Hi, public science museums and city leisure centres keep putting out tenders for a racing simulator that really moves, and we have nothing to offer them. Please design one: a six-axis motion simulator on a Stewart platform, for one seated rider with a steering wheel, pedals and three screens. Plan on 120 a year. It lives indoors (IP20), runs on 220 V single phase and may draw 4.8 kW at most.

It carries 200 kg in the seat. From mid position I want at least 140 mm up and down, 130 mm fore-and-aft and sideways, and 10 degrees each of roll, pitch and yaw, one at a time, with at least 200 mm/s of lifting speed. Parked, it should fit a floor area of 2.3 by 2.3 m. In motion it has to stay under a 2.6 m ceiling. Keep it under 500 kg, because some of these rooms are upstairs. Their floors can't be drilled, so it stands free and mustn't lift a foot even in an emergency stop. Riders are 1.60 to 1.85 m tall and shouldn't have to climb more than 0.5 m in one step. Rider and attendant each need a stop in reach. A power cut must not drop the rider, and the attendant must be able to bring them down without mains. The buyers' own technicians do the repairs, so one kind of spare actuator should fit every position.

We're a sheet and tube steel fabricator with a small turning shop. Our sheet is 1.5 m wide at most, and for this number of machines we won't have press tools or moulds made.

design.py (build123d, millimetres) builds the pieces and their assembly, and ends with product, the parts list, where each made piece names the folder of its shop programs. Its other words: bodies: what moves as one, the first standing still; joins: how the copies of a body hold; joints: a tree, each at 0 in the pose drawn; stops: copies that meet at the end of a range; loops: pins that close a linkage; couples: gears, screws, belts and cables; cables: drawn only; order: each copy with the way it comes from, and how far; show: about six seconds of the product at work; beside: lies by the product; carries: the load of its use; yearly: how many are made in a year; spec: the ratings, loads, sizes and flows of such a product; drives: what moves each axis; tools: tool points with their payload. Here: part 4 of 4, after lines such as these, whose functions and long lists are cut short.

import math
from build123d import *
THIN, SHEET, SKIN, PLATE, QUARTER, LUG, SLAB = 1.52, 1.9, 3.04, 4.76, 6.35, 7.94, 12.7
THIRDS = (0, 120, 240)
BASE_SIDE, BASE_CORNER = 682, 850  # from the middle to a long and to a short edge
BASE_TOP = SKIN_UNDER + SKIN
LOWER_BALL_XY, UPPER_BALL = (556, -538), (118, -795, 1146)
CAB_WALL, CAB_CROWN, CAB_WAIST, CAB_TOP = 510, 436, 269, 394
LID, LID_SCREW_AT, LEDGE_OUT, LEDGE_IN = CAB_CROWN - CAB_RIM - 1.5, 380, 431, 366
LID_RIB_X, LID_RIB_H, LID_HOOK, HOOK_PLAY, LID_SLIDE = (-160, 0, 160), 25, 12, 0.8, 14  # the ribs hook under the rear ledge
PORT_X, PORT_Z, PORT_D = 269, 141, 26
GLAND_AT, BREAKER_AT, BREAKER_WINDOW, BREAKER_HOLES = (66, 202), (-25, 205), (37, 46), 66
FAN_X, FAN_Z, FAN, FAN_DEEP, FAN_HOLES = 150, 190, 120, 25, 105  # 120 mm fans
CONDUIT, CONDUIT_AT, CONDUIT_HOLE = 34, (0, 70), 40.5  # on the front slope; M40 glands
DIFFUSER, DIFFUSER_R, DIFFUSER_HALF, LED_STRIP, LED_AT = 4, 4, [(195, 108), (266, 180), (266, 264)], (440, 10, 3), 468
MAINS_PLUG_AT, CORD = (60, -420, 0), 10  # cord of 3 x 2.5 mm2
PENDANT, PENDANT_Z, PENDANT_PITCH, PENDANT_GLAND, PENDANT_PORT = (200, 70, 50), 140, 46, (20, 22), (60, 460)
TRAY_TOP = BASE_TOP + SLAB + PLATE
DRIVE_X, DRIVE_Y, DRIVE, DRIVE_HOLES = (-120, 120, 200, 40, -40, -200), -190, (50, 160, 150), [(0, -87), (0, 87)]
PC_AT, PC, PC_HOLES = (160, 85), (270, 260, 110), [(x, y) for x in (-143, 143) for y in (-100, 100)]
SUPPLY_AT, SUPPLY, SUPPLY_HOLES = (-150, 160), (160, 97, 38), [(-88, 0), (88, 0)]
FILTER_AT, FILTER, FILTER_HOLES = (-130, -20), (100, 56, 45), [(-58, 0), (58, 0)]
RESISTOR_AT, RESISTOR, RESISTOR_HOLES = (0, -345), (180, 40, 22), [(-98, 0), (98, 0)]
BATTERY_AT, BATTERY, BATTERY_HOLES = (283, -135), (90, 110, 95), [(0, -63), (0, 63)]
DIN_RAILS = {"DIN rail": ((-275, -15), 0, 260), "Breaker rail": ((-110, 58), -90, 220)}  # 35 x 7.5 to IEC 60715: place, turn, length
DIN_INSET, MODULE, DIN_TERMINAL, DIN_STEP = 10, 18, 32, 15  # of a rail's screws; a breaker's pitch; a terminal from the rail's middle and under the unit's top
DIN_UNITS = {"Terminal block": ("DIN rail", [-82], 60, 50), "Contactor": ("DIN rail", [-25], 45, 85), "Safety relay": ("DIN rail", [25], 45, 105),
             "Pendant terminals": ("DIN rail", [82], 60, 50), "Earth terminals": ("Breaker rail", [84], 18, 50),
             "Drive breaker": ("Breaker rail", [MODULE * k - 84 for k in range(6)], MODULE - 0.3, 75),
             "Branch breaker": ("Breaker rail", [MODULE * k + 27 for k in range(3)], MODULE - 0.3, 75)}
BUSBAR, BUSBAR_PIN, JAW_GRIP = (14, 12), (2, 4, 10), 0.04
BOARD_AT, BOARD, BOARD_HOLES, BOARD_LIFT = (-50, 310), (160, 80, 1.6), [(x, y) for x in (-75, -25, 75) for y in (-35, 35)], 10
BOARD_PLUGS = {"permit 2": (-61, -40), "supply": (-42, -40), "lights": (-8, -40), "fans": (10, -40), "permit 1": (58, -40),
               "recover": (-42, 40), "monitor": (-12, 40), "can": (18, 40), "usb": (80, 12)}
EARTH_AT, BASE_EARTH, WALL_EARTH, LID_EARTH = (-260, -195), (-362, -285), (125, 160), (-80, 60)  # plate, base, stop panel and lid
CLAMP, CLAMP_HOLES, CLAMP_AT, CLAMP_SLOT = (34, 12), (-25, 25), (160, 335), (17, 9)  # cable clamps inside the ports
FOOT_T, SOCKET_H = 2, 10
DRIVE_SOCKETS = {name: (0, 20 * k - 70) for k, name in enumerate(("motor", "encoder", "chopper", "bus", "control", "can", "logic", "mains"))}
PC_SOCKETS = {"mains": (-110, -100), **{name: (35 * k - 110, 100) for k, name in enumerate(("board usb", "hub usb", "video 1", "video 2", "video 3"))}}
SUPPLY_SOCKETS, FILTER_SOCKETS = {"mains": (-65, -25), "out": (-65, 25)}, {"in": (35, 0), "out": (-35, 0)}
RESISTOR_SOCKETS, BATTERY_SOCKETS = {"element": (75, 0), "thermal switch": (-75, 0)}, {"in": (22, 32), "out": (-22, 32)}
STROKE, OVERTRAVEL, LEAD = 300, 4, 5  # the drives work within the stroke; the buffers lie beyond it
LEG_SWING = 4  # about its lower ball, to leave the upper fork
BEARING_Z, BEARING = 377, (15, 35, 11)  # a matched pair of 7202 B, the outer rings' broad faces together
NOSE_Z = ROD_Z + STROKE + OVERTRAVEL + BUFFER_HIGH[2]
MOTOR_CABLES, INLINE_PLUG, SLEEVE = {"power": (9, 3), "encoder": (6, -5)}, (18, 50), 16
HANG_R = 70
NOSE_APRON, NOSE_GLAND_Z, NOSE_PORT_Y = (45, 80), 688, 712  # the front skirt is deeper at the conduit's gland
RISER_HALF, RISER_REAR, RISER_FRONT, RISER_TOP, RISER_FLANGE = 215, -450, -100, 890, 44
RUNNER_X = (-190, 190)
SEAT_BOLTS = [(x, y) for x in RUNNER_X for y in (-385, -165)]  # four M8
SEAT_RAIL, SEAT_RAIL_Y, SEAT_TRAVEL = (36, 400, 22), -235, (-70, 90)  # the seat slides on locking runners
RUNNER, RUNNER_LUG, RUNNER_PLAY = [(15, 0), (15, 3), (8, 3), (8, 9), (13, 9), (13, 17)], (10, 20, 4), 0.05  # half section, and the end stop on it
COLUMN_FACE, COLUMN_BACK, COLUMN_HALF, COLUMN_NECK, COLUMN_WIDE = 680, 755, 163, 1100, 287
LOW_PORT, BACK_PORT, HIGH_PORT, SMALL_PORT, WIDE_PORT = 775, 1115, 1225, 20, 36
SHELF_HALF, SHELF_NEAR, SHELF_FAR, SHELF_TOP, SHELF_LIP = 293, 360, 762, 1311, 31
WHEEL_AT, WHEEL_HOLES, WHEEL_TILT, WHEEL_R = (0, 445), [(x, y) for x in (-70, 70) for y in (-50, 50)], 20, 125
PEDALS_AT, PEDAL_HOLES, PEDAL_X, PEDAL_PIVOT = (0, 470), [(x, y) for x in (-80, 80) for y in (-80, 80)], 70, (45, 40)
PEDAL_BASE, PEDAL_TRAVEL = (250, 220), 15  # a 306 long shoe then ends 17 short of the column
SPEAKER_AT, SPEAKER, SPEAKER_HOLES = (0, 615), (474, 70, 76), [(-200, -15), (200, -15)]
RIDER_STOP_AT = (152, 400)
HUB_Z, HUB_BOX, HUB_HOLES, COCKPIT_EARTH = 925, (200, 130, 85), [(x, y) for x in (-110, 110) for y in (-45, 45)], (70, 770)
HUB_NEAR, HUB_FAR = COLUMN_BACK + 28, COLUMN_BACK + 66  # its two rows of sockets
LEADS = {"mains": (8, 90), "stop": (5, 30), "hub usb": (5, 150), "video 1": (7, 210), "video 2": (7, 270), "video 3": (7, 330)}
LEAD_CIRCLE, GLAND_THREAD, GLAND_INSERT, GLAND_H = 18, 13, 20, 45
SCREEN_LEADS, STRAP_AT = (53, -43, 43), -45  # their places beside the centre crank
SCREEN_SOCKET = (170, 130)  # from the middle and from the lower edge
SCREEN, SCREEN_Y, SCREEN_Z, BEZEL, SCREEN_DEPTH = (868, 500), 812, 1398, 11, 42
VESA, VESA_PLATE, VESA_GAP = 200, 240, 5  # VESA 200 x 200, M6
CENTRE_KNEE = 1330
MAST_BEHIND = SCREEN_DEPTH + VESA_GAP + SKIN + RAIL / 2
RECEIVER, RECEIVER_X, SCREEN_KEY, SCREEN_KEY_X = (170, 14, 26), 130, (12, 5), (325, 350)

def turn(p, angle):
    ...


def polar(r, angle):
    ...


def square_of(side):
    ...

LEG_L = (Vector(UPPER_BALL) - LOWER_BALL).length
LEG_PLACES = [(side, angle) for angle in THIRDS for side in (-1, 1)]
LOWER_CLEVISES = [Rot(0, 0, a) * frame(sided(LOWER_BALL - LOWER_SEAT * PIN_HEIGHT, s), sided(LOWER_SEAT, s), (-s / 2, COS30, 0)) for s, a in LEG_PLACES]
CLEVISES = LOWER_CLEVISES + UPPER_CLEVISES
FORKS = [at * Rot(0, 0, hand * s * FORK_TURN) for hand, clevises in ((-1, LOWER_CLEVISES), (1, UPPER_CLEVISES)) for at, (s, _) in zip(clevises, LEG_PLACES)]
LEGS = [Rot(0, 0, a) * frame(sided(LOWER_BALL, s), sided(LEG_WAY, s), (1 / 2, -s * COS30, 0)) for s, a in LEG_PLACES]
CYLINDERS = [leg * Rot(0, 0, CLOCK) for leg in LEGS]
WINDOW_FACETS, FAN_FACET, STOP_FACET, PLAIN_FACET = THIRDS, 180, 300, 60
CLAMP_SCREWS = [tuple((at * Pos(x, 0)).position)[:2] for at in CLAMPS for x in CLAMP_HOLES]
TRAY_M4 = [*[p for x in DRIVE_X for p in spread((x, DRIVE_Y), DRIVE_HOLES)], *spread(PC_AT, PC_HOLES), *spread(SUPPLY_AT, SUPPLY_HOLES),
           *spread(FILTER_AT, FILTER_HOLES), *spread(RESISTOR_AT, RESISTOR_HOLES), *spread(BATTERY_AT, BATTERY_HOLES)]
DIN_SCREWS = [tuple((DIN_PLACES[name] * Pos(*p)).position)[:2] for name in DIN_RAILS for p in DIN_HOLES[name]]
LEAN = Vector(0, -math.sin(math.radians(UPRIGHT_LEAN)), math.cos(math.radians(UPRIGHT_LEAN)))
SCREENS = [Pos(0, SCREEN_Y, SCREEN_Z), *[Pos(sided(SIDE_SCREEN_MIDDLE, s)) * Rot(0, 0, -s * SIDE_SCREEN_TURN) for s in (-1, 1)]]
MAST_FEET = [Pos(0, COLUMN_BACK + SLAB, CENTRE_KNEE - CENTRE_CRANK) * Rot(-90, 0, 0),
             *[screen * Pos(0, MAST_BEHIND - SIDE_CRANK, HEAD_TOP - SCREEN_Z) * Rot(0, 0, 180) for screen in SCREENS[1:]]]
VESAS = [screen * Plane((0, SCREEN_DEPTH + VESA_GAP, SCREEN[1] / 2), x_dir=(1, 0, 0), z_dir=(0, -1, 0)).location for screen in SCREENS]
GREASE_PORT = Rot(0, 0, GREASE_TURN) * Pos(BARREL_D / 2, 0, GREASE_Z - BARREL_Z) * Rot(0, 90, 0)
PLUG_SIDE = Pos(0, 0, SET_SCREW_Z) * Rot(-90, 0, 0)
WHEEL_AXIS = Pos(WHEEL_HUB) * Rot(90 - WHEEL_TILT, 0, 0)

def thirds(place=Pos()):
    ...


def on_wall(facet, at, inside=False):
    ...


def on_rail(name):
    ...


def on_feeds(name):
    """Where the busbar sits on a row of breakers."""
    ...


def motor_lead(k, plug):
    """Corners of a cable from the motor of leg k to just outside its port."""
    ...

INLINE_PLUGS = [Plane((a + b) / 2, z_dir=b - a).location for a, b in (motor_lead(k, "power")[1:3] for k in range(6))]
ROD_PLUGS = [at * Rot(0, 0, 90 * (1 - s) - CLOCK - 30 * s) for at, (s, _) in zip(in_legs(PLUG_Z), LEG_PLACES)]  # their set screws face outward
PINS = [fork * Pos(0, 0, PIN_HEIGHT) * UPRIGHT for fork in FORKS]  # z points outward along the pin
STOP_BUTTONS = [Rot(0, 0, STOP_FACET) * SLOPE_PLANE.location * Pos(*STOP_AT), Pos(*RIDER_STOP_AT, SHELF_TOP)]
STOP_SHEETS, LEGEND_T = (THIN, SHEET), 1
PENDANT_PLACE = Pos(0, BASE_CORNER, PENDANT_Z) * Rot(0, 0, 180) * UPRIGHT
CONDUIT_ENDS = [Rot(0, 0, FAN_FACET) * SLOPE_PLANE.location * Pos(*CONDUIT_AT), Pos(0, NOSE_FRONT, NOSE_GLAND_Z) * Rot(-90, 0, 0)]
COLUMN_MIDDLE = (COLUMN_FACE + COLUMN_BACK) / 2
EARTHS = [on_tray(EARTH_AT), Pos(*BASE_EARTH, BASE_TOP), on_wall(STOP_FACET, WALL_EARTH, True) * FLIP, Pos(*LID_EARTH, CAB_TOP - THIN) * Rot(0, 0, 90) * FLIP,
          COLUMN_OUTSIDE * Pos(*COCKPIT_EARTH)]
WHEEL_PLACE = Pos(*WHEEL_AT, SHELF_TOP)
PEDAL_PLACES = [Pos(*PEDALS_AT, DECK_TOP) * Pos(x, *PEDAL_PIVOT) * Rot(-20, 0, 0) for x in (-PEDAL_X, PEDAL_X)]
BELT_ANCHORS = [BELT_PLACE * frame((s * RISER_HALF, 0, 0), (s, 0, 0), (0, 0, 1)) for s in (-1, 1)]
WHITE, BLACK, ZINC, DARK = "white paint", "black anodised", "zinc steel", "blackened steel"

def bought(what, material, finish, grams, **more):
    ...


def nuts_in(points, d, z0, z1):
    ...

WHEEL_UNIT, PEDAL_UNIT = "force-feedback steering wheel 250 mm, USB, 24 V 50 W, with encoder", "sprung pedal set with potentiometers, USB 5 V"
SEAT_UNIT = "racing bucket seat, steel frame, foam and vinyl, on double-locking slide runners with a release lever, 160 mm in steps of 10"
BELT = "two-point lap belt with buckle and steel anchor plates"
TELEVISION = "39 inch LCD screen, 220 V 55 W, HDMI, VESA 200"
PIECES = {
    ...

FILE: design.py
    "DIN rail": bought("DIN rail 35 x 7.5, 260 long", "steel", ZINC, 85),
    "Breaker rail": bought("DIN rail 35 x 7.5, 220 long", "steel", ZINC, 70),
    "Drive breaker": bought("miniature circuit breaker 1P+N, 250 V 10 A, curve C, 18 mm, with push-in jaws for a comb busbar", "PA6", "light grey plastic", 110),
    "Branch breaker": bought("miniature circuit breaker 1P+N, 250 V 6 A, curve C, 18 mm, with push-in jaws for a comb busbar", "PA6", "light grey plastic", 110),
    "Drive busbar": bought("insulated comb busbar 1P+N, 250 V 63 A, six ways, with feed terminal", "PA6", "light grey plastic", 45),
    "Branch busbar": bought("insulated comb busbar 1P+N, 250 V 63 A, three ways, with feed terminal", "PA6", "light grey plastic", 25),
    "Earth terminals": bought("DIN rail terminal block for earth, twelve ways, 32 A", "PA6", "#9ab820 plastic", 50),
    "Pendant terminals": bought("DIN rail terminal block, fourteen ways, 24 V 6 A", "PA6", "light grey plastic", 120),
    "Terminal block": bought("DIN rail terminal block for live, neutral and earth, 250 V 32 A", "PA6", "light grey plastic", 150),
    "Contactor": bought("contactor 250 V 32 A with mirror contact, coil 24 V with suppressor", "PA6", "dark grey plastic", 400),
    "Safety relay": bought("two-channel safety relay 24 V with monitored reset, feedback loop and contacts delayed by 0.1 s", "PA6", "yellow plastic", 350),
    "Earth lug": bought("ring terminal with an 8.4 hole, for the earth wire", "copper", "brass", 1.4),
    "Plate earth lug": bought("ring terminal M4 for the earth wire", "copper", "brass", 0.8),
    "Cockpit hub": bought("junction box with fused 220 V outlets, 24 V adapter, USB hub and video sockets", "ABS V0", "dark grey plastic", 1100),
    "Screen": bought(TELEVISION, "ABS", "black plastic", 3700, threads=[
        {"male": False, "d": 6, "pitch": 1, "from": [x, SCREEN_DEPTH, SCREEN[1] / 2 + z], "to": [x, SCREEN_DEPTH - 12, SCREEN[1] / 2 + z]} for x, z in square_of(VESA)]),
    "Screen panel": bought(TELEVISION, "glass", "#d5dcf5 plastic", 2800),
    "Remote receiver": bought("infrared receiver for the screens, 5 V", "ABS", "black plastic", 40),
    "Seat": bought(SEAT_UNIT, "steel", "#1c1d26 leather", 13800),
    "Seat runner": bought(SEAT_UNIT, "steel", DARK, 900, threads=nuts_in([(0, y - SEAT_RAIL_Y) for x, y in SEAT_BOLTS if x > 0], 8, 0, RUNNER[-1][1])),
    "Blanking plug": bought("rubber blanking grommet for a 9 mm hole in 3 mm sheet", "rubber", "black rubber", 1),
    "Lap belt": bought(BELT, "fabric", "black fabric", 350),
    "Belt anchor": bought(BELT, "steel", DARK, 42),
    "Wheel base": bought(WHEEL_UNIT, "ABS", "black plastic", 1900, threads=nuts_in(WHEEL_HOLES, 6, 0, 12)),
    "Steering wheel": bought(WHEEL_UNIT, "ABS", "black rubber", 800),
    "Pedal base": bought(PEDAL_UNIT, "ABS", "black plastic", 2200, threads=nuts_in(PEDAL_HOLES, 6, 0, 12)),
    "Pedal": bought(PEDAL_UNIT, "steel", "steel", 250),
    "Speaker": bought("stereo speaker bar, 24 V 30 W", "ABS", "black plastic", 1600, threads=nuts_in(SPEAKER_HOLES, 6, 0, 12)),
    "Red reflector": bought("self-adhesive reflector, 20 mm", "acrylic", "red plastic", 1),
}


def some(name, first, last=None):
    """Copies 1 to first, or first to last."""
    return [f"{name}-{n}" for n in (range(first, last + 1) if last else range(1, first + 1))]


def share(name, k, each):
    """The copies that belong to the k-th leg, corner or joint, counted from 0."""
    return some(name, k * each + 1, (k + 1) * each)


def ones(k, *names):
    return [f"{name}-{k + 1}" for name in names]


def xyz(v):
    return [round(c, 6) for c in v]


def spot(place, *p):
    return xyz((place * Pos(*p)).position)


def way(place, *v):
    return xyz((place * Pos(*v)).position - place.position)


def joined(how, these, those):
    return [[a, b, how] for a in these for b in those]


def put(copies, comes_from=None, travel=40, **more):
    return {"put": [copies] if isinstance(copies, str) else copies, **({"from": xyz(comes_from), "travel": travel} if comes_from else {}), **more}


def clevis_copies(j):
    return [f"Clevis plate-{j + 1}", *share("Clevis lug", j, 2), *share("Clevis screw", j, 4), *share("Joint shim", j, 2),
            *ones(j, "Joint pin", "Joint washer", "Joint nut", "Nut plate")]


COLUMN_SIDES = ones(0, "Left column side", "Right column side")
BODIES = {"base": ["Base skin-1"]}
for k in range(6):
    BODIES[f"barrel {k + 1}"] = [
        *ones(k, "Lower eye", "Lower jam nut", "Cage plate", "Eye bolt", "Servo motor", "Motor flange", "Bearing cap", "Bearing retainer", "Lower buffer", "Barrel",
              "Front cap", "Upper buffer", "Rod bush", "Rod seal", "Rod wiper", "Grease port screw",
              "In-line plug"),
        *[c for name in ("Cage screw", "Cage rod", "Motor screw", "Tie rod", "Tie nut") for c in share(name, k, 4)],
        *share("Bearing outer ring", k, 2), *share("Barrel O-ring", k, 2)]
    BODIES[f"screw {k + 1}"] = [*ones(k, "Ball screw", "Motor rotor", "Motor hub", "Coupling spider", "Screw hub", "Bearing lock nut", "Bearing collar", "Tip stop"),
                                *share("Bearing inner ring", k, 2)]
    BODIES[f"rod {k + 1}"] = [*ones(k, "Push rod", "Ball nut", "Piston", "Guide key", "Rod plug", "Upper jam nut", "Upper eye", "Eye set screw"),
                              *share("Piston screw", k, 6), *share("Wear band", k, 2)]
BODIES["cockpit"] = [
    *ones(0, "Deck plate", "Rear rim", "Front rim", "Column face", "Column back", "Shelf", "Centre crank", "Remote receiver", "Riser front", "Riser rear", "Lap belt", "Wheel base",
          "Speaker", "Pedal base", "Cockpit hub", "Red reflector", "Wheel plate", "Deck nose", "Nose grommet", "Hub grommet", "Head top", "Mast pad",
          "Cable strap"), *COLUMN_SIDES,
    *ones(1, "Stop button", "Stop collar", "Stop button nut", "Conduit gland", "Conduit nut"), "Earth lug-4", *some("Weld stud", 4, 8), *some("Stud nut", 4, 8),
    *[c for names, count in ((("Deck beam", "Deck tie", "Nose beam", "Side crank", "Side head top", "Riser side", "Belt screw", "Belt nut", "Belt anchor",
                               "Column rib", "Speaker screw", "Seat runner", "Blanking plug"), 2),
                             (("Head trough", "Head face", "Head back", "Column grommet", "Mast foot", "Screen mast", "Screen plate", "Screen", "Screen panel"), 3),
                             (("Riser screw", "Riser nut", "Seat screw", "Seat lock washer", "Pedal screw", "Wheel screw"), 4), (("Upright", "Upper eye ball"), 6),
                             (("Screen spacer", "Screen washer", "Screen screw", "Mast washer", "Mast screw"), 12)) for name in names for c in some(name, count)],
    *[c for j in range(6, 12) for c in clevis_copies(j)]]
BODIES.update({"seat": ["Seat-1"], "wheel": ["Steering wheel-1"], "brake pedal": ["Pedal-1"], "throttle pedal": ["Pedal-2"]})

# Cabinet panels in turn round the hexagon, with their facets' angles
PANELS = {"Window panel-1": 0, "Plain panel-1": PLAIN_FACET, "Window panel-2": 120, "Fan panel-1": FAN_FACET, "Window panel-3": 240, "Stop panel-1": STOP_FACET}
PANEL_AT = {a: name for name, a in PANELS.items()}
CLINCHED = {(120 + 60 * n) % 360: f"Clinch nut-{n + 1}" for n in range(6)}

# Welds are MIG: fillets and corner seams, stitched on thin sheet, and butt seams in the base's skin and the rim. Studs and weld nuts are resistance or discharge welded.
# Glue is a self-adhesive back, and contact cement on the buffers. Earth studs are masked from the paint.
# Piston, push rod, rod plug, tip stop, retainer and cage rods are screwed home with thread lock. The plug's flats tighten plug, push rod and piston
# together against the guide key; tie rods are run in by two nuts locked on their far ends.
JOINS = [
    *joined("weld", ["Base skin-1"], ["Base nose-1", *some("Long rail", 3), *some("Cross rail", 3), *some("Inner rail", 3)]),
    *joined("weld", ["Base nose-1"], ["Cross rail-1", *some("Long rail", 2, 3)]),
    *joined("weld", ["Step wall-1"], ["Step top-1"]),
    *[[name, PANEL_AT[(a + 60) % 360], "weld"] for name, a in PANELS.items()], *joined("weld", ["Lid ledge-1"], PANELS),
    *[[nut, PANEL_AT[a], "press"] for a, nut in CLINCHED.items()], *joined("press", ["Step wall-1"], some("Clinch nut", 7, 8)),
    *joined("press", ["Lid ledge-1"], some("Ledge nut", 2)), *joined("weld", ["Base skin-1"], some("Plate boss", 7)),
    *[[f"Weld stud-{n + 1}", sheet, "weld"] for n, sheet in enumerate(["Base skin-1", "Stop panel-1", "Lid-1", *["Column back-1"] * 5])],
    *joined("glue", ["Base skin-1"], some("LED strip", 3)),
    *joined("weld", ["Lid-1"], some("Lid rib", 3)),
    *[[f"{rail}-1", copy, "snap"] for name, (rail, places, _, _) in DIN_UNITS.items() for copy in some(name, len(places))],
    *joined("press", some("Drive breaker", 6), ["Drive busbar-1"]), *joined("press", some("Branch breaker", 3), ["Branch busbar-1"]),  # pushed into their jaws
    ["Pendant-1", "Pedestal face-1", "magnet"],
    *joined("weld", ["Rear rim-1"], ["Front rim-1", *some("Upright", 3), "Upright-6"]), *joined("weld", ["Front rim-1"], some("Upright", 4, 5)),
    *joined("weld", ["Deck plate-1"], ["Rear rim-1", "Front rim-1", *some("Deck beam", 2), *some("Deck tie", 2)]),
    *joined("weld", ["Deck nose-1"], ["Front rim-1", *some("Nose beam", 2), "Column face-1", "Column back-1", *COLUMN_SIDES]),
    *joined("weld", some("Nose beam", 2), ["Front rim-1"]),
    *joined("weld", some("Deck beam", 2), ["Rear rim-1", "Front rim-1", *some("Deck tie", 2)]),
    *joined("weld", ["Column face-1", "Column back-1"], [*COLUMN_SIDES, "Shelf-1"]),
    *joined("weld", some("Column rib", 2), ["Column back-1", "Column face-1", "Deck nose-1", "Wheel plate-1"]), ["Wheel plate-1", "Shelf-1", "weld"],
    ["Cable strap-1", "Centre crank-1", "tie"], *joined("snap", ["Riser rear-1"], some("Blanking plug", 2)),
    *joined("snap", ["Column face-1"], some("Column grommet", 2)), *joined("snap", ["Column back-1"], ["Column grommet-3", "Hub grommet-1"]),
    ["Deck nose-1", "Nose grommet-1", "snap"], ["Mast pad-1", "Column back-1", "weld"],
    *joined("weld", some("Riser side", 2), ["Riser front-1", "Riser rear-1"]), ["Belt nut-1", "Riser side-2", "weld"], ["Belt nut-2", "Riser side-1", "weld"],
    *joined("weld", ["Riser rear-1"], some("Riser nut", 2)), *joined("weld", ["Riser front-1"], some("Riser nut", 3, 4)),
    ["Remote receiver-1", "Screen-2", "glue"], ["Red reflector-1", "Head face-1", "glue"], ["Red reflector-2", "Pedestal cover-2", "glue"]]
CRANKS, TOPS = ["Centre crank-1", *some("Side crank", 2)], ["Head top-1", *some("Side head top", 2)]
LONG_RAIL_OF = (3, 2, 1, 3, 2, 1)  # over each foot
PEDESTAL_OF = (1, 2, 2, 0, 0, 1)  # under each leg
UNDER_NOSE = [k for k, pedestal in enumerate(PEDESTAL_OF) if pedestal == 0]
for k in range(3):
    JOINS += [*joined("weld", ["Base skin-1" if k else "Base nose-1"],
                      ones(k, "Short rail", "Pedestal cover", "Pedestal back", "Pedestal rib", "Pedestal face", "Castor plate")),
              *joined("weld", ones(k, "Short rail"), share("Foot plate", k, 2)),
              *joined("weld", ones(k, "Pedestal cover"), ones(k, "Pedestal face", "Pedestal back", "Pedestal rib")),
              *joined("weld", share("Upright", k, 2), [TOPS[k], *ones(k, "Head trough", "Head face", "Head back")]),
              *joined("weld", [TOPS[k], f"Head trough-{k + 1}"], ones(k, "Head face", "Head back")),
              *joined("weld", ones(k, "Head trough"), share("Nut plate", k + 3, 2)),
              *joined("weld", ones(k, "Screen mast"), [CRANKS[k], f"Screen plate-{k + 1}"]), [CRANKS[k], f"Mast foot-{k + 1}", "weld"],
              *joined("press", ones(k, "Window panel"), share("Diffuser stud", k, 6)),
              *joined("snap", ones(k, "Window panel"), share("Motor cable grommet", k, 2))]
for j in range(12):
    JOINS += joined("weld", ones(j, "Clevis plate"), share("Clevis lug", j, 2))
for k in range(6):
    JOINS += [[f"Nut plate-{k + 1}", f"Pedestal cover-{PEDESTAL_OF[k] + 1}", "weld"], [f"Foot plate-{k + 1}", f"Long rail-{LONG_RAIL_OF[k]}", "weld"],
              [*ones(k, "Motor hub", "Motor rotor"), "clamp"], [*ones(k, "Screw hub", "Ball screw"), "clamp"],
              *joined("press", ones(k, "Front cap"), ones(k, "Rod bush", "Rod wiper")),
              [*ones(k, "Lower buffer", "Bearing retainer"), "glue"], [*ones(k, "Upper buffer", "Front cap"), "glue"],
              *joined("snap", ones(k, "Piston"), share("Wear band", k, 2))]

# The Motion board keeps the cockpit within 150 of surge and sway and 12 degrees of roll, pitch and yaw (the squares of the shares add up to one at most)
# and under 0.5 g. It scales each pose back toward mid stroke until all six legs lie within their stroke, and holds the cockpit's horizontal speed
# to 250 mm/s, so that the feet stay down in an emergency stop.
# In that space rim and nose stay 54 or more from the barrels. Far outside it, some mixes of strokes would bring them to a barrel, so a second
# processor watches the six encoders, in jogs too, and opens the stop circuit if a leg lags its command by 5 or the pose leaves that space. A runaway leg
# stands within 50 (0.18 s at full speed, and that lag), which leaves 37. At each power-up every leg's zero is proved against its lower buffer, at low torque.
JOINTS, LOOPS, COUPLES, STOPS, DRIVES = [], [], [], [], []
for k, leg in enumerate(LEGS):
    n, axis = k + 1, way(leg, 0, 0, 1)
    JOINTS += [{"name": f"foot {n}", "type": "ball", "on": "base", "moves": f"barrel {n}", "at": spot(leg, 0, 0, 0), "axis": axis},
               {"name": f"leg {n}", "type": "slide", "on": f"barrel {n}", "moves": f"rod {n}", "at": spot(leg, 0, 0, NOSE_Z), "axis": axis,
                "range": [-OVERTRAVEL, STROKE + OVERTRAVEL]},
               {"name": f"motor {n}", "type": "hinge", "on": f"barrel {n}", "moves": f"screw {n}", "at": spot(leg, 0, 0, BEARING_Z + BEARING[2]), "axis": axis}]
    top = {"type": "ball", "at": spot(leg, 0, 0, LEG_L), "axis": axis}
    if k:
        LOOPS.append({"between": [f"rod {n}", "cockpit"], **top})
    else:
        JOINTS.append({"name": "head 1", "on": "rod 1", "moves": "cockpit", **top})
    COUPLES.append({"follows": f"motor {n}", "drive": f"leg {n}", "ratio": -360 / LEAD, "between": ones(k, "Ball screw", "Ball nut"), "unit": True})
    STOPS += [{"joint": f"leg {n}", "at": -OVERTRAVEL, "between": ones(k, "Ball nut", "Lower buffer")},
              {"joint": f"leg {n}", "at": STROKE + OVERTRAVEL, "between": ones(k, "Piston", "Upper buffer")}]
    # 1.91 and 5.7 N m through a 5 mm lead at 90%; 3000 rpm. With the rated load a leg holds 800 N when level, 1200 N at worst in a ride
    # and 2200 N in the worst mix of strokes; the brake holds 4000 N
    DRIVES.append({"joint": f"leg {n}", "by": ones(k, "Servo motor", "Motor rotor"), "rated": 2150, "peak": 6440, "speed": 250, "brake": True})
STOPS += [{"joint": "seat slide", "at": end, "between": ["Seat-1", "Seat runner-1"]} for end in SEAT_TRAVEL]
JOINTS += [{"name": "seat slide", "type": "slide", "on": "cockpit", "moves": "seat", "at": [RUNNER_X[0], SEAT_RAIL_Y, RISER_TOP + RUNNER[-1][1]], "axis": [0, 1, 0],
            "range": list(SEAT_TRAVEL), "holds_by": ["Seat runner-1", "Seat-1"]},  # by the locks inside the runners
           {"name": "steer", "type": "hinge", "on": "cockpit", "moves": "wheel", "at": spot(WHEEL_PLACE * WHEEL_AXIS, 0, 0, 0), "axis": way(WHEEL_AXIS, 0, 0, 1),
            "range": [-450, 450], "holds_by": "hand"},
           *[{"name": name, "type": "hinge", "on": "cockpit", "moves": f"{name} pedal", "at": spot(at, 0, 0, 0), "axis": [-1, 0, 0], "range": [0, PEDAL_TRAVEL],
              "holds_by": ["Pedal base-1", f"Pedal-{k + 1}"]} for k, (name, at) in enumerate(zip(("brake", "throttle"), PEDAL_PLACES))]]  # by springs inside the set

UP, DOWN, FORE, AFT = (0, 0, 1), (0, 0, -1), (0, 1, 0), (0, -1, 0)
ORDER = [put("Base skin-1"), put("Base nose-1", FORE),
         *[put(some(name, count), DOWN, 45) for name, count in (("Long rail", 3), ("Short rail", 3), ("Cross rail", 3), ("Inner rail", 3), ("Castor plate", 3), ("Foot plate", 6))]]

for k, angle in enumerate(THIRDS):
    ORDER += [{"group": f"pedestal {k + 1}", "steps": [
        put(f"Pedestal cover-{k + 1}"), *[put(f"Nut plate-{j + 1}", DOWN, 140) for j in range(6) if PEDESTAL_OF[j] == k],
        put(f"Pedestal rib-{k + 1}", DOWN, 140), put(f"Pedestal back-{k + 1}", turn(AFT, angle))]},
        put(f"@pedestal {k + 1}", UP), put(f"Pedestal face-{k + 1}", turn(FORE, angle))]
ORDER += [
    put([*some("Plate boss", 7), "Weld stud-1"], UP), put("Earth lug-1", UP), put("Stud nut-1", UP), put(some("LED strip", 3), UP),
    put("Pendant gland-1", DOWN, 60), put("Gland nut-2", UP),
    *[{"group": f"foot {k + 1}", "steps": [put(f"Levelling foot-{k + 1}"), put(f"Foot nut-{k + 1}", UP, 50)]} for k in range(6)],
    put(some("Castor", 3), DOWN, 60), *[put(f"@foot {k + 1}", DOWN) for k in range(6)],
    {"group": "equipment", "steps": [
        put("Equipment plate-1"), put(ones(0, *DIN_RAILS), UP), put(some("Rail screw", len(DIN_SCREWS)), UP),
        *[put(copy, UP) for name, unit in DIN_UNITS.items() for copy in some(name, len(unit[1]))], put(ones(0, "Drive busbar", "Branch busbar"), UP),
        put([*some("Servo drive", 6), *ones(0, "Computer", "Power supply", "Mains filter", "Braking resistor", "Rescue battery", "Plate earth lug")], UP, 160),
        put([*some("Equipment screw", len(TRAY_M4)), "Earth screw-1"], UP),
        put(some("Board standoff", len(BOARD_HOLES)), UP), put("Motion board-1", UP), put(some("Board screw", len(BOARD_HOLES)), UP)]},
    put("@equipment", UP), put(some("Plate screw", 7), UP),
    *[{"group": f"panel at {a}", "steps": [put(PANEL_AT[a]), put(nut, path=[[0, 0, 10], xyz(turn(FORE, a) * 150)]),
                                           *[put(share("Diffuser stud", k, 6), turn(AFT, a), 20) for k, facet in enumerate(WINDOW_FACETS) if facet == a]]}
      for a, nut in CLINCHED.items()],
    {"group": "cabinet", "steps": [
        put("Lid ledge-1"), put(some("Ledge nut", 2), DOWN), *[put(f"@panel at {a}", turn(AFT, a), 80) for a in PANEL_AT],
        *[put(copy, path=[xyz(turn(FORE, STOP_FACET) * 60), [0, 0, -250]]) for copy in ("Weld stud-2", "Earth lug-2", "Stud nut-2")],
        *[put(copies, turn(FORE, a)) for k, a in enumerate(WINDOW_FACETS) for copies in (ones(k, "Diffuser"), share("Diffuser nut", k, 6))],
        *[put(share("Motor cable grommet", k, 2), turn(AFT, a), 10) for k, a in enumerate(WINDOW_FACETS)],
        put("Conduit gland-1", way(CONDUIT_ENDS[0], 0, 0, 1)), put("Conduit nut-1", way(CONDUIT_ENDS[0], 0, 0, -1)), put(some("Fan", 2), AFT), put(some("Fan screw", 8), FORE, 50),
        put(some("Fan nut", 8), path=[[0, -60, 0], [0, 0, -250]]),
        put("Main breaker-1", turn(FORE, STOP_FACET)), put([*some("Breaker screw", 2), "Mains gland-1"], turn(AFT, STOP_FACET)), put("Gland nut-1", turn(FORE, STOP_FACET)),
        put("Stop collar-1", way(STOP_BUTTONS[0], 0, 0, 1)), put("Stop button-1", way(STOP_BUTTONS[0], 0, 0, 1), 60), put("Stop button nut-1", way(STOP_BUTTONS[0], 0, 0, -1), 60)]},
    put("@cabinet", UP, 200),
    {"group": "step", "steps": [put("Step wall-1"), put(some("Clinch nut", 7, 8), UP, 10), put("Step top-1", UP), put("Step tread-1", UP), put(some("Tread screw", 4), UP)]},
    put("@step", UP, 300), put(some("Base screw", 8), DOWN, 60),
    put("Red reflector-2", way(LOWER_CLEVISES[0], 0, 0, 1)),
    put("Mains plug-1", AFT, 320)]


def clevis_steps(j):
    out = way(CLEVISES[j], 0, 0, 1)
    return ({"group": f"clevis {j + 1}", "steps": [put(f"Clevis plate-{j + 1}"), put(share("Clevis lug", j, 2), out)]},
            put(f"@clevis {j + 1}", out), put(share("Clevis screw", j, 4), out, 60))


def pin_steps(j):
    across, inward = Vector(way(FORKS[j], 60, 0, 0)), way(PINS[j], 0, 0, -25)
    outward = [xyz(across * math.copysign(1, across.Z)), way(PINS[j], 0, 0, 250)]
    return [put(share("Joint shim", j, 2), path=outward), put(f"Joint pin-{j + 1}", way(PINS[j], 0, 0, 1), 90),
            *[put(copy, path=[inward, *outward] if j in UNDER_NOSE else [inward]) for copy in ones(j, "Joint washer", "Joint nut")]]


for k, cylinder in enumerate(CYLINDERS):
    n, up, down = k + 1, way(cylinder, 0, 0, 1), way(cylinder, 0, 0, -1)
    ORDER += [
        *clevis_steps(k),
        {"group": f"spindle {n}", "steps": [
            put(ones(k, "Ball screw", "Ball nut")), put(f"Piston-{n}", up, 500), put(share("Piston screw", k, 6), down, 100), put(share("Wear band", k, 2), up, 500),
            put(f"Guide key-{n}", way(cylinder, 0, 1, 0)), put(f"Tip stop-{n}", up), put(f"Push rod-{n}", up, 400)]},
        {"group": f"gland {n}", "steps": [
            put(f"Front cap-{n}"), put(f"Rod bush-{n}", down, 60), put(f"Upper buffer-{n}", down), put(f"Barrel O-ring-{2 * n}", down, 90),
            put(f"Rod seal-{n}", up), put(f"Rod wiper-{n}", up)]},
        {"group": f"servo {n}", "steps": [put(ones(k, "Servo motor", "Motor rotor")), put(f"Motor hub-{n}", up), put(f"Coupling spider-{n}", up)]},
        {"group": f"heel {n}", "steps": [put(f"Cage plate-{n}"), put(f"Eye bolt-{n}", up, 60), put(f"Lower jam nut-{n}", down, 50), put(ones(k, "Lower eye", "Lower eye ball"), down, 50)]},
        {"group": f"cylinder {n}", "steps": [
            put(f"Bearing cap-{n}"), *[put(ones(j, "Bearing inner ring", "Bearing outer ring"), up) for j in (2 * k, 2 * k + 1)],
            put(f"Bearing retainer-{n}", up), put(f"Lower buffer-{n}", up), put(f"Barrel O-ring-{2 * n - 1}", up, 70),
            put(f"@spindle {n}", up, 100), put(f"Bearing collar-{n}", down, 60), put(f"Bearing lock nut-{n}", down, 50), put(f"Screw hub-{n}", down),
            put(f"Barrel-{n}", up, 640), put(f"@gland {n}", up, 130), put(f"Motor flange-{n}", down),
            put(share("Tie rod", k, 4), up, 680), put(share("Tie nut", k, 4), up),
            put(f"@servo {n}", down, 60), put(share("Motor screw", k, 4), down, 160), put(share("Cage rod", k, 4), down, 180),
            put(f"@heel {n}", down), put(share("Cage screw", k, 4), down, 130),
            put(f"Grease port screw-{n}", way(cylinder * GREASE_PORT, 0, 0, 1)),
            put(f"Rod plug-{n}", up), put(f"Upper jam nut-{n}", up), put(ones(k, "Upper eye", "Upper eye ball"), up, 50),
            put(f"Eye set screw-{n}", way(ROD_PLUGS[k] * PLUG_SIDE, 0, 0, 1))]}]

# The motor leads are laid in, plugged to the drives and clamped through the open cabinet; their outer plugs wait for the legs.
# Then the lid is hooked in at the rear and lowered at the front
ORDER += [put(some("Motor cable clamp", 6), UP, 300), put(some("Clamp screw", len(CLAMP_SCREWS)), UP, 300),
          {"group": "lid", "steps": [put("Lid-1"), put(some("Lid rib", 3), DOWN), *[put(copy, DOWN) for copy in ("Weld stud-3", "Earth lug-3", "Stud nut-3")]]},
          put("@lid", turn={"at": [0, -LID, CAB_TOP - THIN], "axis": [1, 0, 0], "angle": 0.5}, path=[[0, LID_SLIDE, 0], [0, 0, 40]]), put(some("Lid screw", 2), UP)]

COCKPIT = [put("Rear rim-1"), put(some("Deck beam", 2), FORE, 800), put("Front rim-1", FORE, 420), put(some("Deck tie", 2), DOWN, 60), put("Deck plate-1", UP),
           put(some("Nose beam", 2), FORE), put("Deck nose-1", UP, 100)]
for k, angle in enumerate(THIRDS):
    ORDER.append({"group": f"trough {k + 1}", "steps": [put(f"Head trough-{k + 1}"), put(share("Nut plate", k + 3, 2), UP, 100)]})
    COCKPIT += [put(share("Upright", k, 2), turn(LEAN, angle)), put(f"Head back-{k + 1}", turn(AFT, angle), 180),
                put(f"@trough {k + 1}", turn(AFT, angle), 180), put(TOPS[k], UP), put(f"Head face-{k + 1}", turn(AFT, angle))]
COCKPIT += [put("Column back-1", UP), put([*some("Weld stud", 4, 8), "Mast pad-1"], FORE), put(some("Column rib", 2), UP, 600), put(COLUMN_SIDES, AFT, 90),
            put("Column face-1", AFT, 330), put("Wheel plate-1", UP), put("Shelf-1", UP)]
for j in range(6, 12):
    group, *steps = clevis_steps(j)
    ORDER.append(group)
    COCKPIT += steps
ORDER += [
    {"group": "riser front", "steps": [put("Riser front-1"), put(some("Riser nut", 3, 4), UP, 170)]},
    {"group": "riser rear", "steps": [put("Riser rear-1"), put(some("Riser nut", 2), path=[[0, 0, 10], [0, 150, 0]])]},
    *[{"group": f"riser side {k + 1}", "steps": [put(f"Riser side-{k + 1}"), put(f"Belt nut-{2 - k}", way(BELT_ANCHORS[1 - k], 0, 0, -1), 50)]} for k in range(2)],
    {"group": "seat", "steps": [
        put("@riser front"), put("@riser side 1", AFT), put("@riser side 2", AFT), put("@riser rear", AFT),
        put(some("Blanking plug", 2), UP, 10), put(["Seat-1", *some("Seat runner", 2)], UP), put(some("Seat lock washer", 4), DOWN, 180), put(some("Seat screw", 4), DOWN, 180),
        *[put(copy, way(at, 0, 0, 1)) for k, at in enumerate(BELT_ANCHORS) for copy in ones(k, "Belt anchor", "Belt screw")],
        put("Lap belt-1", in_place="tied")]}]  # it comes sewn to its anchors, and is laid over the cushion and buckled
COCKPIT += [put(some("Column grommet", 2), AFT, 10), put(["Column grommet-3", "Hub grommet-1"], FORE, 10), put("Nose grommet-1", DOWN, 10),
            put(["Cockpit hub-1", "Earth lug-4"], FORE), put(some("Stud nut", 4, 8), FORE, 100),
            put(["Pedal base-1", *some("Pedal", 2)], path=[[0, 0, 10], [0, -260, 0], [0, 0, 700]]), put(some("Pedal screw", 4), DOWN, 60),
            put(["Wheel base-1", "Steering wheel-1"], UP), put("Speaker-1", UP),
            put(some("Wheel screw", 4), path=[[0, 0, -150], [0, -400, 0], [0, 0, 500]]), put(some("Speaker screw", 2), path=[[0, 0, -60], [0, -400, 0], [0, 0, 400]]),
            put("Stop collar-2", UP), put("Stop button-2", UP, 60), put("Stop button nut-2", path=[[0, 0, -60], [0, -220, 0], [0, 0, 400]]), put("Red reflector-1", AFT),
            put("@seat", UP, 700), put(some("Riser screw", 4), DOWN, 60)]
# A hoist lowers the cockpit onto leg 1, which a jig props. Each other leg is slid into its lower fork and swung up into the upper one
FIRST_PIN = Vector(way(FORKS[6], 0, 1, 0))
ORDER += [put("@cylinder 1", way(LEGS[0], 0, 0, 1), 60), *pin_steps(0),
          {"group": "cockpit", "steps": COCKPIT}, put("@cockpit", (Vector(UP) - FIRST_PIN * FIRST_PIN.Z).normalized(), 500), *pin_steps(6)]
for k, (s, _) in list(enumerate(LEG_PLACES))[1:]:
    ORDER += [put(f"@cylinder {k + 1}", turn={"at": spot(LEGS[k], 0, 0, 0), "axis": way(FORKS[k + 6], 0, s, 0), "angle": LEG_SWING}, path=[way(FORKS[k], s * 400, 0, 0)]),
              *pin_steps(k), *pin_steps(k + 6)]
ORDER += [*[put(f"In-line plug-{k + 1}", turn(AFT, angle), 300) for k, (_, angle) in enumerate(LEG_PLACES)],
          put("Conduit gland-2", FORE), put("Conduit nut-2", path=[[0, -20, 0], [0, 0, -80]])]
for k, (foot, at) in enumerate(zip(MAST_FEET, VESAS)):
    off, out = way(foot, 0, 0, 1), way(at, 0, 0, 1)
    ORDER += [{"group": f"mast {k + 1}", "steps": [put(f"Mast foot-{k + 1}"), put(CRANKS[k], off), put(f"Screen mast-{k + 1}", UP), put(f"Screen plate-{k + 1}", out)]},
              put(f"@mast {k + 1}", off), put(share("Mast washer", k, 4), off), put(share("Mast screw", k, 4), off),
              put(share("Screen spacer", k, 4), out), put(ones(k, "Screen", "Screen panel"), UP, 520),
              *[put(share(name, k, 4), way(at, 0, 0, -1)) for name in ("Screen washer", "Screen screw")]]
ORDER += [put("Remote receiver-1", DOWN, 20), put("Cable strap-1", in_place="tied"), put("Pendant-1", FORE)]


def pose(seconds, surge=0, sway=0, heave=0, roll=0, pitch=0, yaw=0, steer=0, throttle=0, brake=0):
    """The six strokes that put the cockpit there; it turns about the middle of the upper balls."""
    middle = Pos(0, 0, UPPER_BALL[2])
    move = Pos(sway, surge, heave) * middle * Rot(pitch, roll, yaw) * middle.inverse()
    strokes = {f"leg {k + 1}": round(((move * leg * Pos(0, 0, LEG_L)).position - leg.position).length - LEG_L, 1) for k, leg in enumerate(LEGS)}
    return {"move": {**strokes, "steer": steer, "throttle": throttle, "brake": brake}, "seconds": seconds}


def stations(corners, radius, rides):
    """Body, point and direction at both ends and round each corner, at the radius where there is room. `rides`: one body, or that of each corner (two where it flexes)."""
    corners = [Vector(p) for p in corners]
    bodies = [rides] * len(corners) if isinstance(rides, str) else rides
    runs = [b - a for a, b in zip(corners, corners[1:])]
    room = [run.length / (1 if k in (0, len(runs) - 1) else 2) for k, run in enumerate(runs)]
    found = [(bodies[0], corners[0], runs[0])]
    for k, (before, after) in enumerate(zip(runs, runs[1:])):
        back = min(radius * math.tan(math.radians(before.get_angle(after) / 2)), room[k], room[k + 1])
        pair = [bodies[k + 1]] * 2 if isinstance(bodies[k + 1], str) else bodies[k + 1]
        found += [(body, corners[k + 1] + run.normalized() * side * back, run) for body, side, run in zip(pair, (-1, 1), (before, after))]
    return [*found, (bodies[-1], corners[-1], runs[-1])]


def laid(d, found, finish="black rubber"):
    kept = [found[0], *[a for a, b in zip(found, found[1:]) if (a[1] - b[1]).length > d / 2][1:], found[-1]]
    return {"d": d, "finish": finish, "through": [[body, [round(c, 2) for c in p], [round(c, 4) for c in run.normalized()]] for body, p, run in kept]}


def cable(d, corners, rides="base", finish="black rubber", bend=6):
    """A cable from end to end, round corners at `bend` diameters."""
    return laid(d, stations(corners, bend * d, rides), finish)


def at_height(p, z):
    return (*tuple(p)[:2], z)


def over(a, b, z):
    """Up from the last corner of a, across at z, and down to the last corner of b."""
    return [*a, at_height(a[-1], z), at_height(b[-1], z), *reversed(b)]


def socket(at, size, place, dx=0, dy=0):
    return [(at[0] + place[0] + dx, at[1] + place[1] + dy, TRAY_TOP + size[2] + SOCKET_H)]


def drive_socket(x, name, dx=0):
    return socket((x, DRIVE_Y), DRIVE, DRIVE_SOCKETS[name], dx)


def din_terminal(name, dx=DIN_TERMINAL, dy=0, k=0):
    return [spot(on_rail(name)[k], dx, dy, DIN_UNITS[name][3] - DIN_STEP)]


def busbar_feed(name):
    return [spot(on_feeds(name), 0, 0, BUSBAR[1])]


def board_terminal(name, along=0, lead=26):
    x, y = BOARD_PLUGS[name]
    out = Vector(0, y).normalized() if y else Vector(1, 0)
    edge = Vector(BOARD_AT[0] + x + along, BOARD_AT[1] + y, TRAY_TOP + BOARD_LIFT + BOARD[2] + (4 if y else 6))
    return [edge, edge + out * lead]


def links(d, name, finish):
    """From drive to drive."""
    row = sorted(DRIVE_X)
    return [cable(d, over(drive_socket(a, name, 5), drive_socket(b, name, -5), TRAY_TOP + DRIVE[2] + SOCKET_H + 35), finish=finish) for a, b in zip(row, row[1:])]


def chain(d, name, feed, z, finish):
    """From the feed to the leftmost drive, and on from there."""
    return [cable(d, over(feed, drive_socket(min(DRIVE_X), name, -5), z), finish=finish), *links(d, name, finish)]


# Wiring
# Rails
#   220 V 25 A (about 22 A at most): plug, cord, Main breaker; then in 3 x 4 mm2 Mains filter, Terminal block, Branch busbar, and through the Contactor the Drive busbar.
#       Drive breakers 1 to 6, 10 A: one Servo drive each on its own 3 x 1.5 mm2 (3 A at rated force and full speed, 9 A at peak, 1 A in a ride).
#       Branch breaker 1, 6 A: the Power supply (0.8 A) and the drives' logic (0.1 A each), which so stays on in a stop; 3 x 1 mm2.
#       Branch breaker 2, 6 A: the Computer (1.6 A; 3 x 1 mm2). Branch breaker 3, 6 A: the Cockpit hub (1.2 A; flexible 3 x 1.5 mm2).
#       Earth goes from the Terminal block to an Earth lug each on equipment plate, base, cabinet and lid, and by the Earth terminals to every branch,
#       and so to the cockpit's lug and each motor. Earth cores pass by breakers and contactor unswitched; they are drawn in one sheath with live and neutral
#   310 V DC bus, linked from drive to drive and to nothing else, in 2 x 2.5 mm2 for the Main breaker's 25 A.
#   24 V 6.5 A from the Power supply: Motion board (1.2 A with its outputs), the Rescue battery's charger (0.3 A), and through the Safety relay
#       the Contactor's coil and the six brakes (0.45 A each).
#   24 V 2 A from the Rescue battery: the Pendant's key, and from there by its selector the Motion board's recovery input or one brake.
#   5 V and 3.3 V are made on the Motion board; the hub makes the 24 V of wheel and speaker.
# Loads and inputs
#   Motor n and its brake: Servo drive n (the motor takes 3.8 A and 11.4 A peak of its 4.5 and 13; brake output), cable of 4 x 1 + 2 x 0.5 mm2. Encoder n: the same drive, screened cable of 3 pairs.
#   Braking resistor: the chopper terminal of Servo drive 2, which switches it on only while the bus is over 380 V (7.6 A; 2 x 1.5 mm2).
#   Drives: CAN from the Motion board, which takes its poses from the Computer by USB.
#   Stop circuit, on both channels of the Safety relay: the two Stop buttons and the Pendant's in series, and in each channel one of the Motion board's
#       two force-guided permit relays; on one, the resistor's thermal switch too. When it opens, the drives ramp down in 0.05 s; after 0.1 s the relay takes
#       their torque off, and drops the Contactor and the brakes. Only the Pendant's reset button, in series with the Contactor's mirror contact, starts
#       the relay again; closing the Main breaker moves nothing. The board only reads the relay's state.
#   Recovery, only while the Pendant's key is held (14 x 0.5 mm2 to the Pendant terminals). Selector at "drive": both permits close in any pose, and after
#       a reset the legs may only retract, in proportion and at 20 mm/s. Selector at a leg, with no mains or a dead drive: the battery lifts that one brake
#       at its drive's motor plug, and the leg sinks at about 20 mm/s on the dynamic brake, whose contacts are closed without power. Longest leg first,
#       50 at a time, the cockpit parks with 60 to spare. The selector can't lift two brakes: with all lifted the cockpit would keel over onto a leg.
#   Fans and LED strips: switched outputs of the Motion board.
#   Screens, receiver, wheel, pedals and speaker: the Cockpit hub, fed through the conduit by a mains lead, a stop lead, a USB lead and three HDMI leads.
GREY, BLUE, EARTH = "grey rubber", "#2a4a9a rubber", "#9ab820 rubber"
MAIN_LEAD, DRIVE_LEAD, BRANCH_LEAD, BUS_LEAD, PENDANT_LEAD = 12, 8, 7, 9, 10  # diameters of 3 x 4, 3 x 1.5, 3 x 1, 2 x 2.5 and 14 x 0.5 mm2
CABLES = []
for k, (s, angle) in enumerate(LEG_PLACES):
    for plug, name in (("power", "motor"), ("encoder", "encoder")):
        leg, (d, in_port) = f"barrel {k + 1}", MOTOR_CABLES[plug]
        port, *inside = [turn((s * (x + in_port), y, PORT_Z), angle)
                         for x, y in ((PORT_X, -CAB_WALL), (PORT_X, 45 - CAB_WALL), (CLAMP_AT[0], -CLAMP_AT[1] - 45), (CLAMP_AT[0], 45 - CLAMP_AT[1]))]
        outside = [*motor_lead(k, plug), port]
        CABLES.append(laid(d, stations(outside, HANG_R, [leg, leg, (leg, "base")] + ["base"] * (len(outside) - 3)) +
                           stations(over([port, *inside], drive_socket(DRIVE_X[k], name), 322 + 10 * (k % 3) + 12 * (plug == "encoder")), 36, "base")))
    tail = stations(motor_lead(k, "power"), HANG_R, leg)[:3]
    CABLES.append(laid(SLEEVE, [*tail, (leg, Vector(spot(INLINE_PLUGS[k], 0, 0, -INLINE_PLUG[1] / 2)), tail[-1][2])]))  # the sleeve from motor to plug

GLAND, BREAKER = on_wall(STOP_FACET, GLAND_AT), on_wall(STOP_FACET, BREAKER_AT, True)
LYING, STOP_INPUT, PE_TERMINAL = BASE_TOP + CORD / 2 + 0.5, din_terminal("Safety relay", -36, -16), din_terminal("Terminal block", 38, -16)
# The pendant has 4 m of lead outside the cabinet; what is spare lies in a coil under the base
COIL = [PENDANT_PORT, (PENDANT_PORT[0], 0), (-200, 0), (-200, 580), (130, 580), (130, -70), (-270, -70), (-270, 650), (200, 650), (200, BASE_CORNER + PENDANT[2] / 2)]
CABLES += [
    cable(CORD, [Vector(MAINS_PLUG_AT) + (-22, 0, 11), (-20, MAINS_PLUG_AT[1], 8), (-20, -620, 6), (-40, -705, 35), (-115, -702, LYING + 3), (-190, -655, LYING), (-275, -598, LYING),
              (-355, -470, LYING), spot(GLAND, 72, -66, 76), spot(GLAND, 0, 0, 76), spot(GLAND, 0, 0, -116), spot(BREAKER, 0, 28, -116), spot(BREAKER, 0, 28, -62)]),
    cable(MAIN_LEAD, over([spot(BREAKER, 0, -28, -62), spot(BREAKER, 0, -28, -175)], socket(FILTER_AT, FILTER, FILTER_SOCKETS["in"]), 260)),
    cable(MAIN_LEAD, over(socket(FILTER_AT, FILTER, FILTER_SOCKETS["out"]), din_terminal("Terminal block", 32, -4), 220)),
    cable(MAIN_LEAD, over(din_terminal("Terminal block", -32, -14), din_terminal("Contactor", -32, 12), 235)),
    cable(MAIN_LEAD, over(din_terminal("Contactor", 32, 8), busbar_feed("Drive breaker"), 240)),
    cable(MAIN_LEAD, over(din_terminal("Terminal block", 32, 20), busbar_feed("Branch breaker"), 240)),
    cable(4, over(din_terminal("Terminal block", -32, 10), din_terminal("Earth terminals"), 255), finish=EARTH),
    cable(3, over(din_terminal("Terminal block", 32, -24), [(EARTH_AT[0], EARTH_AT[1] + 6, TRAY_TOP + 1.5), (EARTH_AT[0], EARTH_AT[1] + 24, TRAY_TOP + 1.5)], 175), finish=EARTH),
    cable(3, over(din_terminal("Terminal block", -26, -26), [spot(EARTHS[1], x, 0, 1.6) for x in (-7.5, -22)], 195), finish=EARTH),
    cable(3, over([*[spot(EARTHS[2], x, 0, 1.6) for x in (7.5, 22)], spot(EARTHS[2], 22, 0, 70)], din_terminal("Terminal block", -38, -26), 200), finish=EARTH),
    cable(3, [*[spot(EARTHS[3], x, 0, 1.6) for x in (7.5, 30)], (LID_EARTH[0], 230, 345), (120, 120, 300), (120, -40, 300),  # slack to slide the lid aside
              (PE_TERMINAL[0][0], -40, 270), at_height(PE_TERMINAL[0], 240), *PE_TERMINAL], finish=EARTH),
    cable(BRANCH_LEAD, over(din_terminal("Branch breaker", 27), socket(SUPPLY_AT, SUPPLY, SUPPLY_SOCKETS["mains"]), 225)),
    *chain(BRANCH_LEAD, "logic", din_terminal("Branch breaker", 37), 345, "black rubber"),
    cable(BRANCH_LEAD, over(din_terminal("Branch breaker", k=1), socket(PC_AT, PC, PC_SOCKETS["mains"]), 280)),
    *[cable(DRIVE_LEAD, over(din_terminal("Drive breaker", k=k), drive_socket(x, "mains"), 315)) for k, x in enumerate(sorted(DRIVE_X))],
    *links(BUS_LEAD, "bus", "black rubber"),
    cable(6, over(socket(RESISTOR_AT, RESISTOR, RESISTOR_SOCKETS["element"]), drive_socket(DRIVE_X[1], "chopper"), 310)),
    cable(4, over(socket(RESISTOR_AT, RESISTOR, RESISTOR_SOCKETS["thermal switch"]), din_terminal("Safety relay", 36, -16), 300), finish=BLUE),
    *chain(5, "control", din_terminal("Safety relay", 27, -5), 305, BLUE),
    *chain(5, "can", board_terminal("can"), 310, GREY),
    cable(5, over(socket(SUPPLY_AT, SUPPLY, SUPPLY_SOCKETS["out"], dy=8), board_terminal("supply"), 195), finish=BLUE),
    cable(5, over(socket(SUPPLY_AT, SUPPLY, SUPPLY_SOCKETS["out"], dy=-8), din_terminal("Safety relay", 36, 6), 235), finish=BLUE),
    cable(4, over(din_terminal("Safety relay", -27, -5), din_terminal("Contactor", -32, -12), 250), finish=BLUE),
    cable(4, over(din_terminal("Safety relay", 27, -16), din_terminal("Contactor", 32, -14), 250), finish=BLUE),  # the mirror contact
    *[cable(4, over(din_terminal("Safety relay", 27, 10 * n - 4), board_terminal(f"permit {n}"), 245 + 5 * n), finish=BLUE) for n in (1, 2)],
    cable(4, over(din_terminal("Safety relay", 36, -5), board_terminal("monitor"), 260), finish=BLUE),
    cable(5, over(socket(PC_AT, PC, PC_SOCKETS["board usb"]), board_terminal("usb", lead=45), 265), finish=GREY),
    cable(5, [spot(STOP_BUTTONS[0], 0, 0, z) for z in (LEGEND_T - 45, -75)] + [at_height(STOP_INPUT[0], 270), *STOP_INPUT], finish=BLUE),
    cable(PENDANT_LEAD, [*over(din_terminal("Pendant terminals", -32, 15), [(*PENDANT_PORT, PENDANT_LEAD / 2)], 215), *[(*p, PENDANT_LEAD / 2) for p in COIL[1:]],
                         (*COIL[-1], PENDANT_Z), spot(PENDANT_PLACE, -PENDANT[0] / 2 - PENDANT_GLAND[1], 0, PENDANT[2] / 2)], finish=GREY),
    cable(6, over(din_terminal("Pendant terminals", -32, -10), din_terminal("Safety relay", -27, 6), 240), finish=BLUE),  # stop and reset
    cable(4, over(din_terminal("Pendant terminals", 27, 25), board_terminal("recover"), 200), finish=BLUE),
    cable(5, over(socket(SUPPLY_AT, SUPPLY, SUPPLY_SOCKETS["out"], 6), socket(BATTERY_AT, BATTERY, BATTERY_SOCKETS["in"]), 265), finish=BLUE),
    cable(5, over(din_terminal("Pendant terminals", 37, 25), socket(BATTERY_AT, BATTERY, BATTERY_SOCKETS["out"]), 295), finish=BLUE),
    *[cable(4, over(din_terminal("Pendant terminals", dy=8 * k - 25), drive_socket(x, "motor", 11), 358), finish=BLUE) for k, x in enumerate(sorted(DRIVE_X))],  # brake release

    *[cable(4, over([spot(at, LED_STRIP[0] / 2 - 6, 0, LED_STRIP[2])], board_terminal("lights", 4 * k - 4), 290 + 4 * k), finish=BLUE) for k, at in enumerate(thirds(Pos(0, -LED_AT, BASE_TOP)))],
    *[cable(4, over([spot(on_wall(FAN_FACET, (s * FAN_X, FAN_Z), True), 0, 0, z) for z in (-FAN_DEEP, -2 * FAN_DEEP)], board_terminal("fans", 2 * s), 230), finish=BLUE) for s in (-1, 1)]]

HUB_ABOVE, HUB_BELOW = [HUB_Z + s * (HUB_BOX[1] / 2 + SOCKET_H) for s in (1, -1)]
# The conduit arches forward in a C between the two glands, 1160 long; their mouths are 450 apart when parked, 820 at most in a ride and 910 in any mix of strokes
ARCH_Y, ARCH_R = 1150, 150
ARCH = stations([spot(CONDUIT_ENDS[0], 0, 0, z) for z in (GLAND_INSERT, 150)] + [(0, ARCH_Y, 370), (0, ARCH_Y, NOSE_GLAND_Z), spot(CONDUIT_ENDS[1], 0, 0, GLAND_INSERT)],
                ARCH_R, ["base"] * 3 + ["cockpit"] * 2)
THROUGH_COLUMN = stations([spot(CONDUIT_ENDS[1], 0, 0, -GLAND_THREAD), (0, NOSE_PORT_Y, NOSE_GLAND_Z), (0, NOSE_PORT_Y, LOW_PORT), (0, COLUMN_BACK, LOW_PORT)], 40, "cockpit")
CABLES.append(laid(CONDUIT, ARCH, "black plastic"))
SOURCES = {"mains": din_terminal("Branch breaker", k=2), "stop": din_terminal("Safety relay", -36, 16), **{name: socket(PC_AT, PC, at) for name, at in PC_SOCKETS.items() if name != "mains"}}
for name, (d, angle) in LEADS.items():
    across, out = polar(LEAD_CIRCLE / 2, angle)
    inlet = [spot(CONDUIT_ENDS[0], across, out, z) for z in (-GLAND_THREAD, -80)]
    bundled = [(body, p + (-across, 0, 0) + Vector(1, 0, 0).cross(run.normalized()) * out, run) for body, p, run in ARCH + THROUGH_COLUMN]
    port, socket_y = bundled[-1][1], (HUB_NEAR + HUB_FAR) / 2 + 5 - 2 * out
    first = stations([*SOURCES[name], at_height(SOURCES[name][0], inlet[1][2]), Vector(inlet[1]) + (0, -80, 0), *reversed(inlet)], 5 * d, "base")
    last = stations([port, (port.X, socket_y, port.Z), (3 * port.X, socket_y, HUB_BELOW)], 4 * d, "cockpit")
    CABLES.append(laid(d, first + bundled + last))


def up_column(socket_x, x):
    """From a socket on top of the hub, in through the column's back and up between the ribs."""
    return [(socket_x, HUB_NEAR, HUB_ABOVE), (socket_x, HUB_NEAR, HUB_ABOVE + 40), (x, HUB_NEAR + 14, BACK_PORT), (x, COLUMN_MIDDLE, BACK_PORT), (x, COLUMN_MIDDLE, HIGH_PORT)]


WHEEL_LEAD, STOP_LEAD, SPEAKER_LEAD, PEDAL_LEAD = 80, -80, 80, 55  # their sockets across the hub
CABLES += [
    cable(3, [(-COCKPIT_EARTH[0], HUB_NEAR, HUB_BELOW), (-COCKPIT_EARTH[0], HUB_NEAR, HUB_BELOW - 16), *[spot(EARTHS[4], 0, y, 1.6) for y in (22, 7.5)]], "cockpit", EARTH),
    cable(4, [(PEDAL_LEAD, HUB_NEAR, HUB_BELOW), (PEDAL_LEAD, HUB_NEAR, HUB_BELOW - 30), (0, HUB_NEAR + 14, LOW_PORT), (0, PEDALS_AT[1] + 95, LOW_PORT)], "cockpit"),
    cable(6, [*up_column(WHEEL_LEAD, 3), (3, WHEEL_AT[1], HIGH_PORT), (3, WHEEL_AT[1], SHELF_TOP)], "cockpit", bend=4),
    cable(5, [*up_column(STOP_LEAD, -3.5), (-3.5, 490, HIGH_PORT), (*RIDER_STOP_AT, HIGH_PORT), (*RIDER_STOP_AT, SHELF_TOP + LEGEND_T - 45)], "cockpit", bend=4),
    cable(5, [(SPEAKER_LEAD, HUB_FAR, HUB_ABOVE), (SPEAKER_LEAD, HUB_FAR, SHELF_TOP + 35),
              (SPEAKER_LEAD, SPEAKER_AT[1] + SPEAKER[1] / 2, SHELF_TOP + 35)], "cockpit"),
    cable(3, [spot(SCREENS[1], RECEIVER_X, y, z) for y, z in ((RECEIVER[1], -13), (SCREEN_DEPTH + 20, -13), (SCREEN_DEPTH + 20, 100), (SCREEN_DEPTH, 100))], "cockpit")]
# Mains and video to each screen, in one sleeve: up beside the centre crank, then along behind the screens
MAST_Y = SCREEN_Y + MAST_BEHIND
for k, (x, s, behind) in enumerate(zip(SCREEN_LEADS, (1, 1, -1), (85, 100, 100))):
    across, high = SCREEN_SOCKET
    along = [spot(SCREENS[k], s * SCREEN[0] / 2, behind, high)] if k else []
    CABLES.append(cable(9, [(x, HUB_FAR, HUB_ABOVE), (x, HUB_FAR, CENTRE_KNEE - MAST_Y + HUB_FAR), (x, MAST_Y, CENTRE_KNEE), (x, SCREEN_Y + behind, SCREEN_Z + high), *along,
                            *[spot(SCREENS[k], s * across, y, high) for y in (behind, SCREEN_DEPTH)]], "cockpit"))

RIDE = 170  # heave at mid stroke
product = {
    "name": "Stewart platform motion simulator",
    "yearly": 120,
    "pieces": PIECES,
    "bodies": BODIES,
    "joins": JOINS,
    "joints": JOINTS,
    "loops": LOOPS,
    "couples": COUPLES,
    "stops": STOPS,
    "drives": DRIVES,
    "tools": [{"on": "Seat-1", "at": [0, -200, 1000], "payload_kg": 200}],
    "carries": [{"on": ["Seat-1"], "newtons": 1960}, {"on": ["Step tread-1"], "newtons": 1200}],
    "beside": ["Mains plug-1"],
    "cables": CABLES,
    "order": ORDER,
    "show": [pose(0.9, heave=RIDE), pose(0.8, heave=RIDE, surge=50, pitch=10, throttle=PEDAL_TRAVEL),
             pose(1.0, heave=RIDE, sway=-45, roll=8, yaw=6, steer=100, throttle=8), pose(1.4, heave=RIDE, sway=45, roll=-8, yaw=-6, steer=-100, throttle=8),
             pose(1.0, heave=RIDE, surge=-50, pitch=-10, brake=PEDAL_TRAVEL), pose(1.3)],
    "spec": {"grams": 420000, "size": [None, None, 1900], "volts": 220, "watts": 4800, "ip": 20, "use": "indoor"},
}
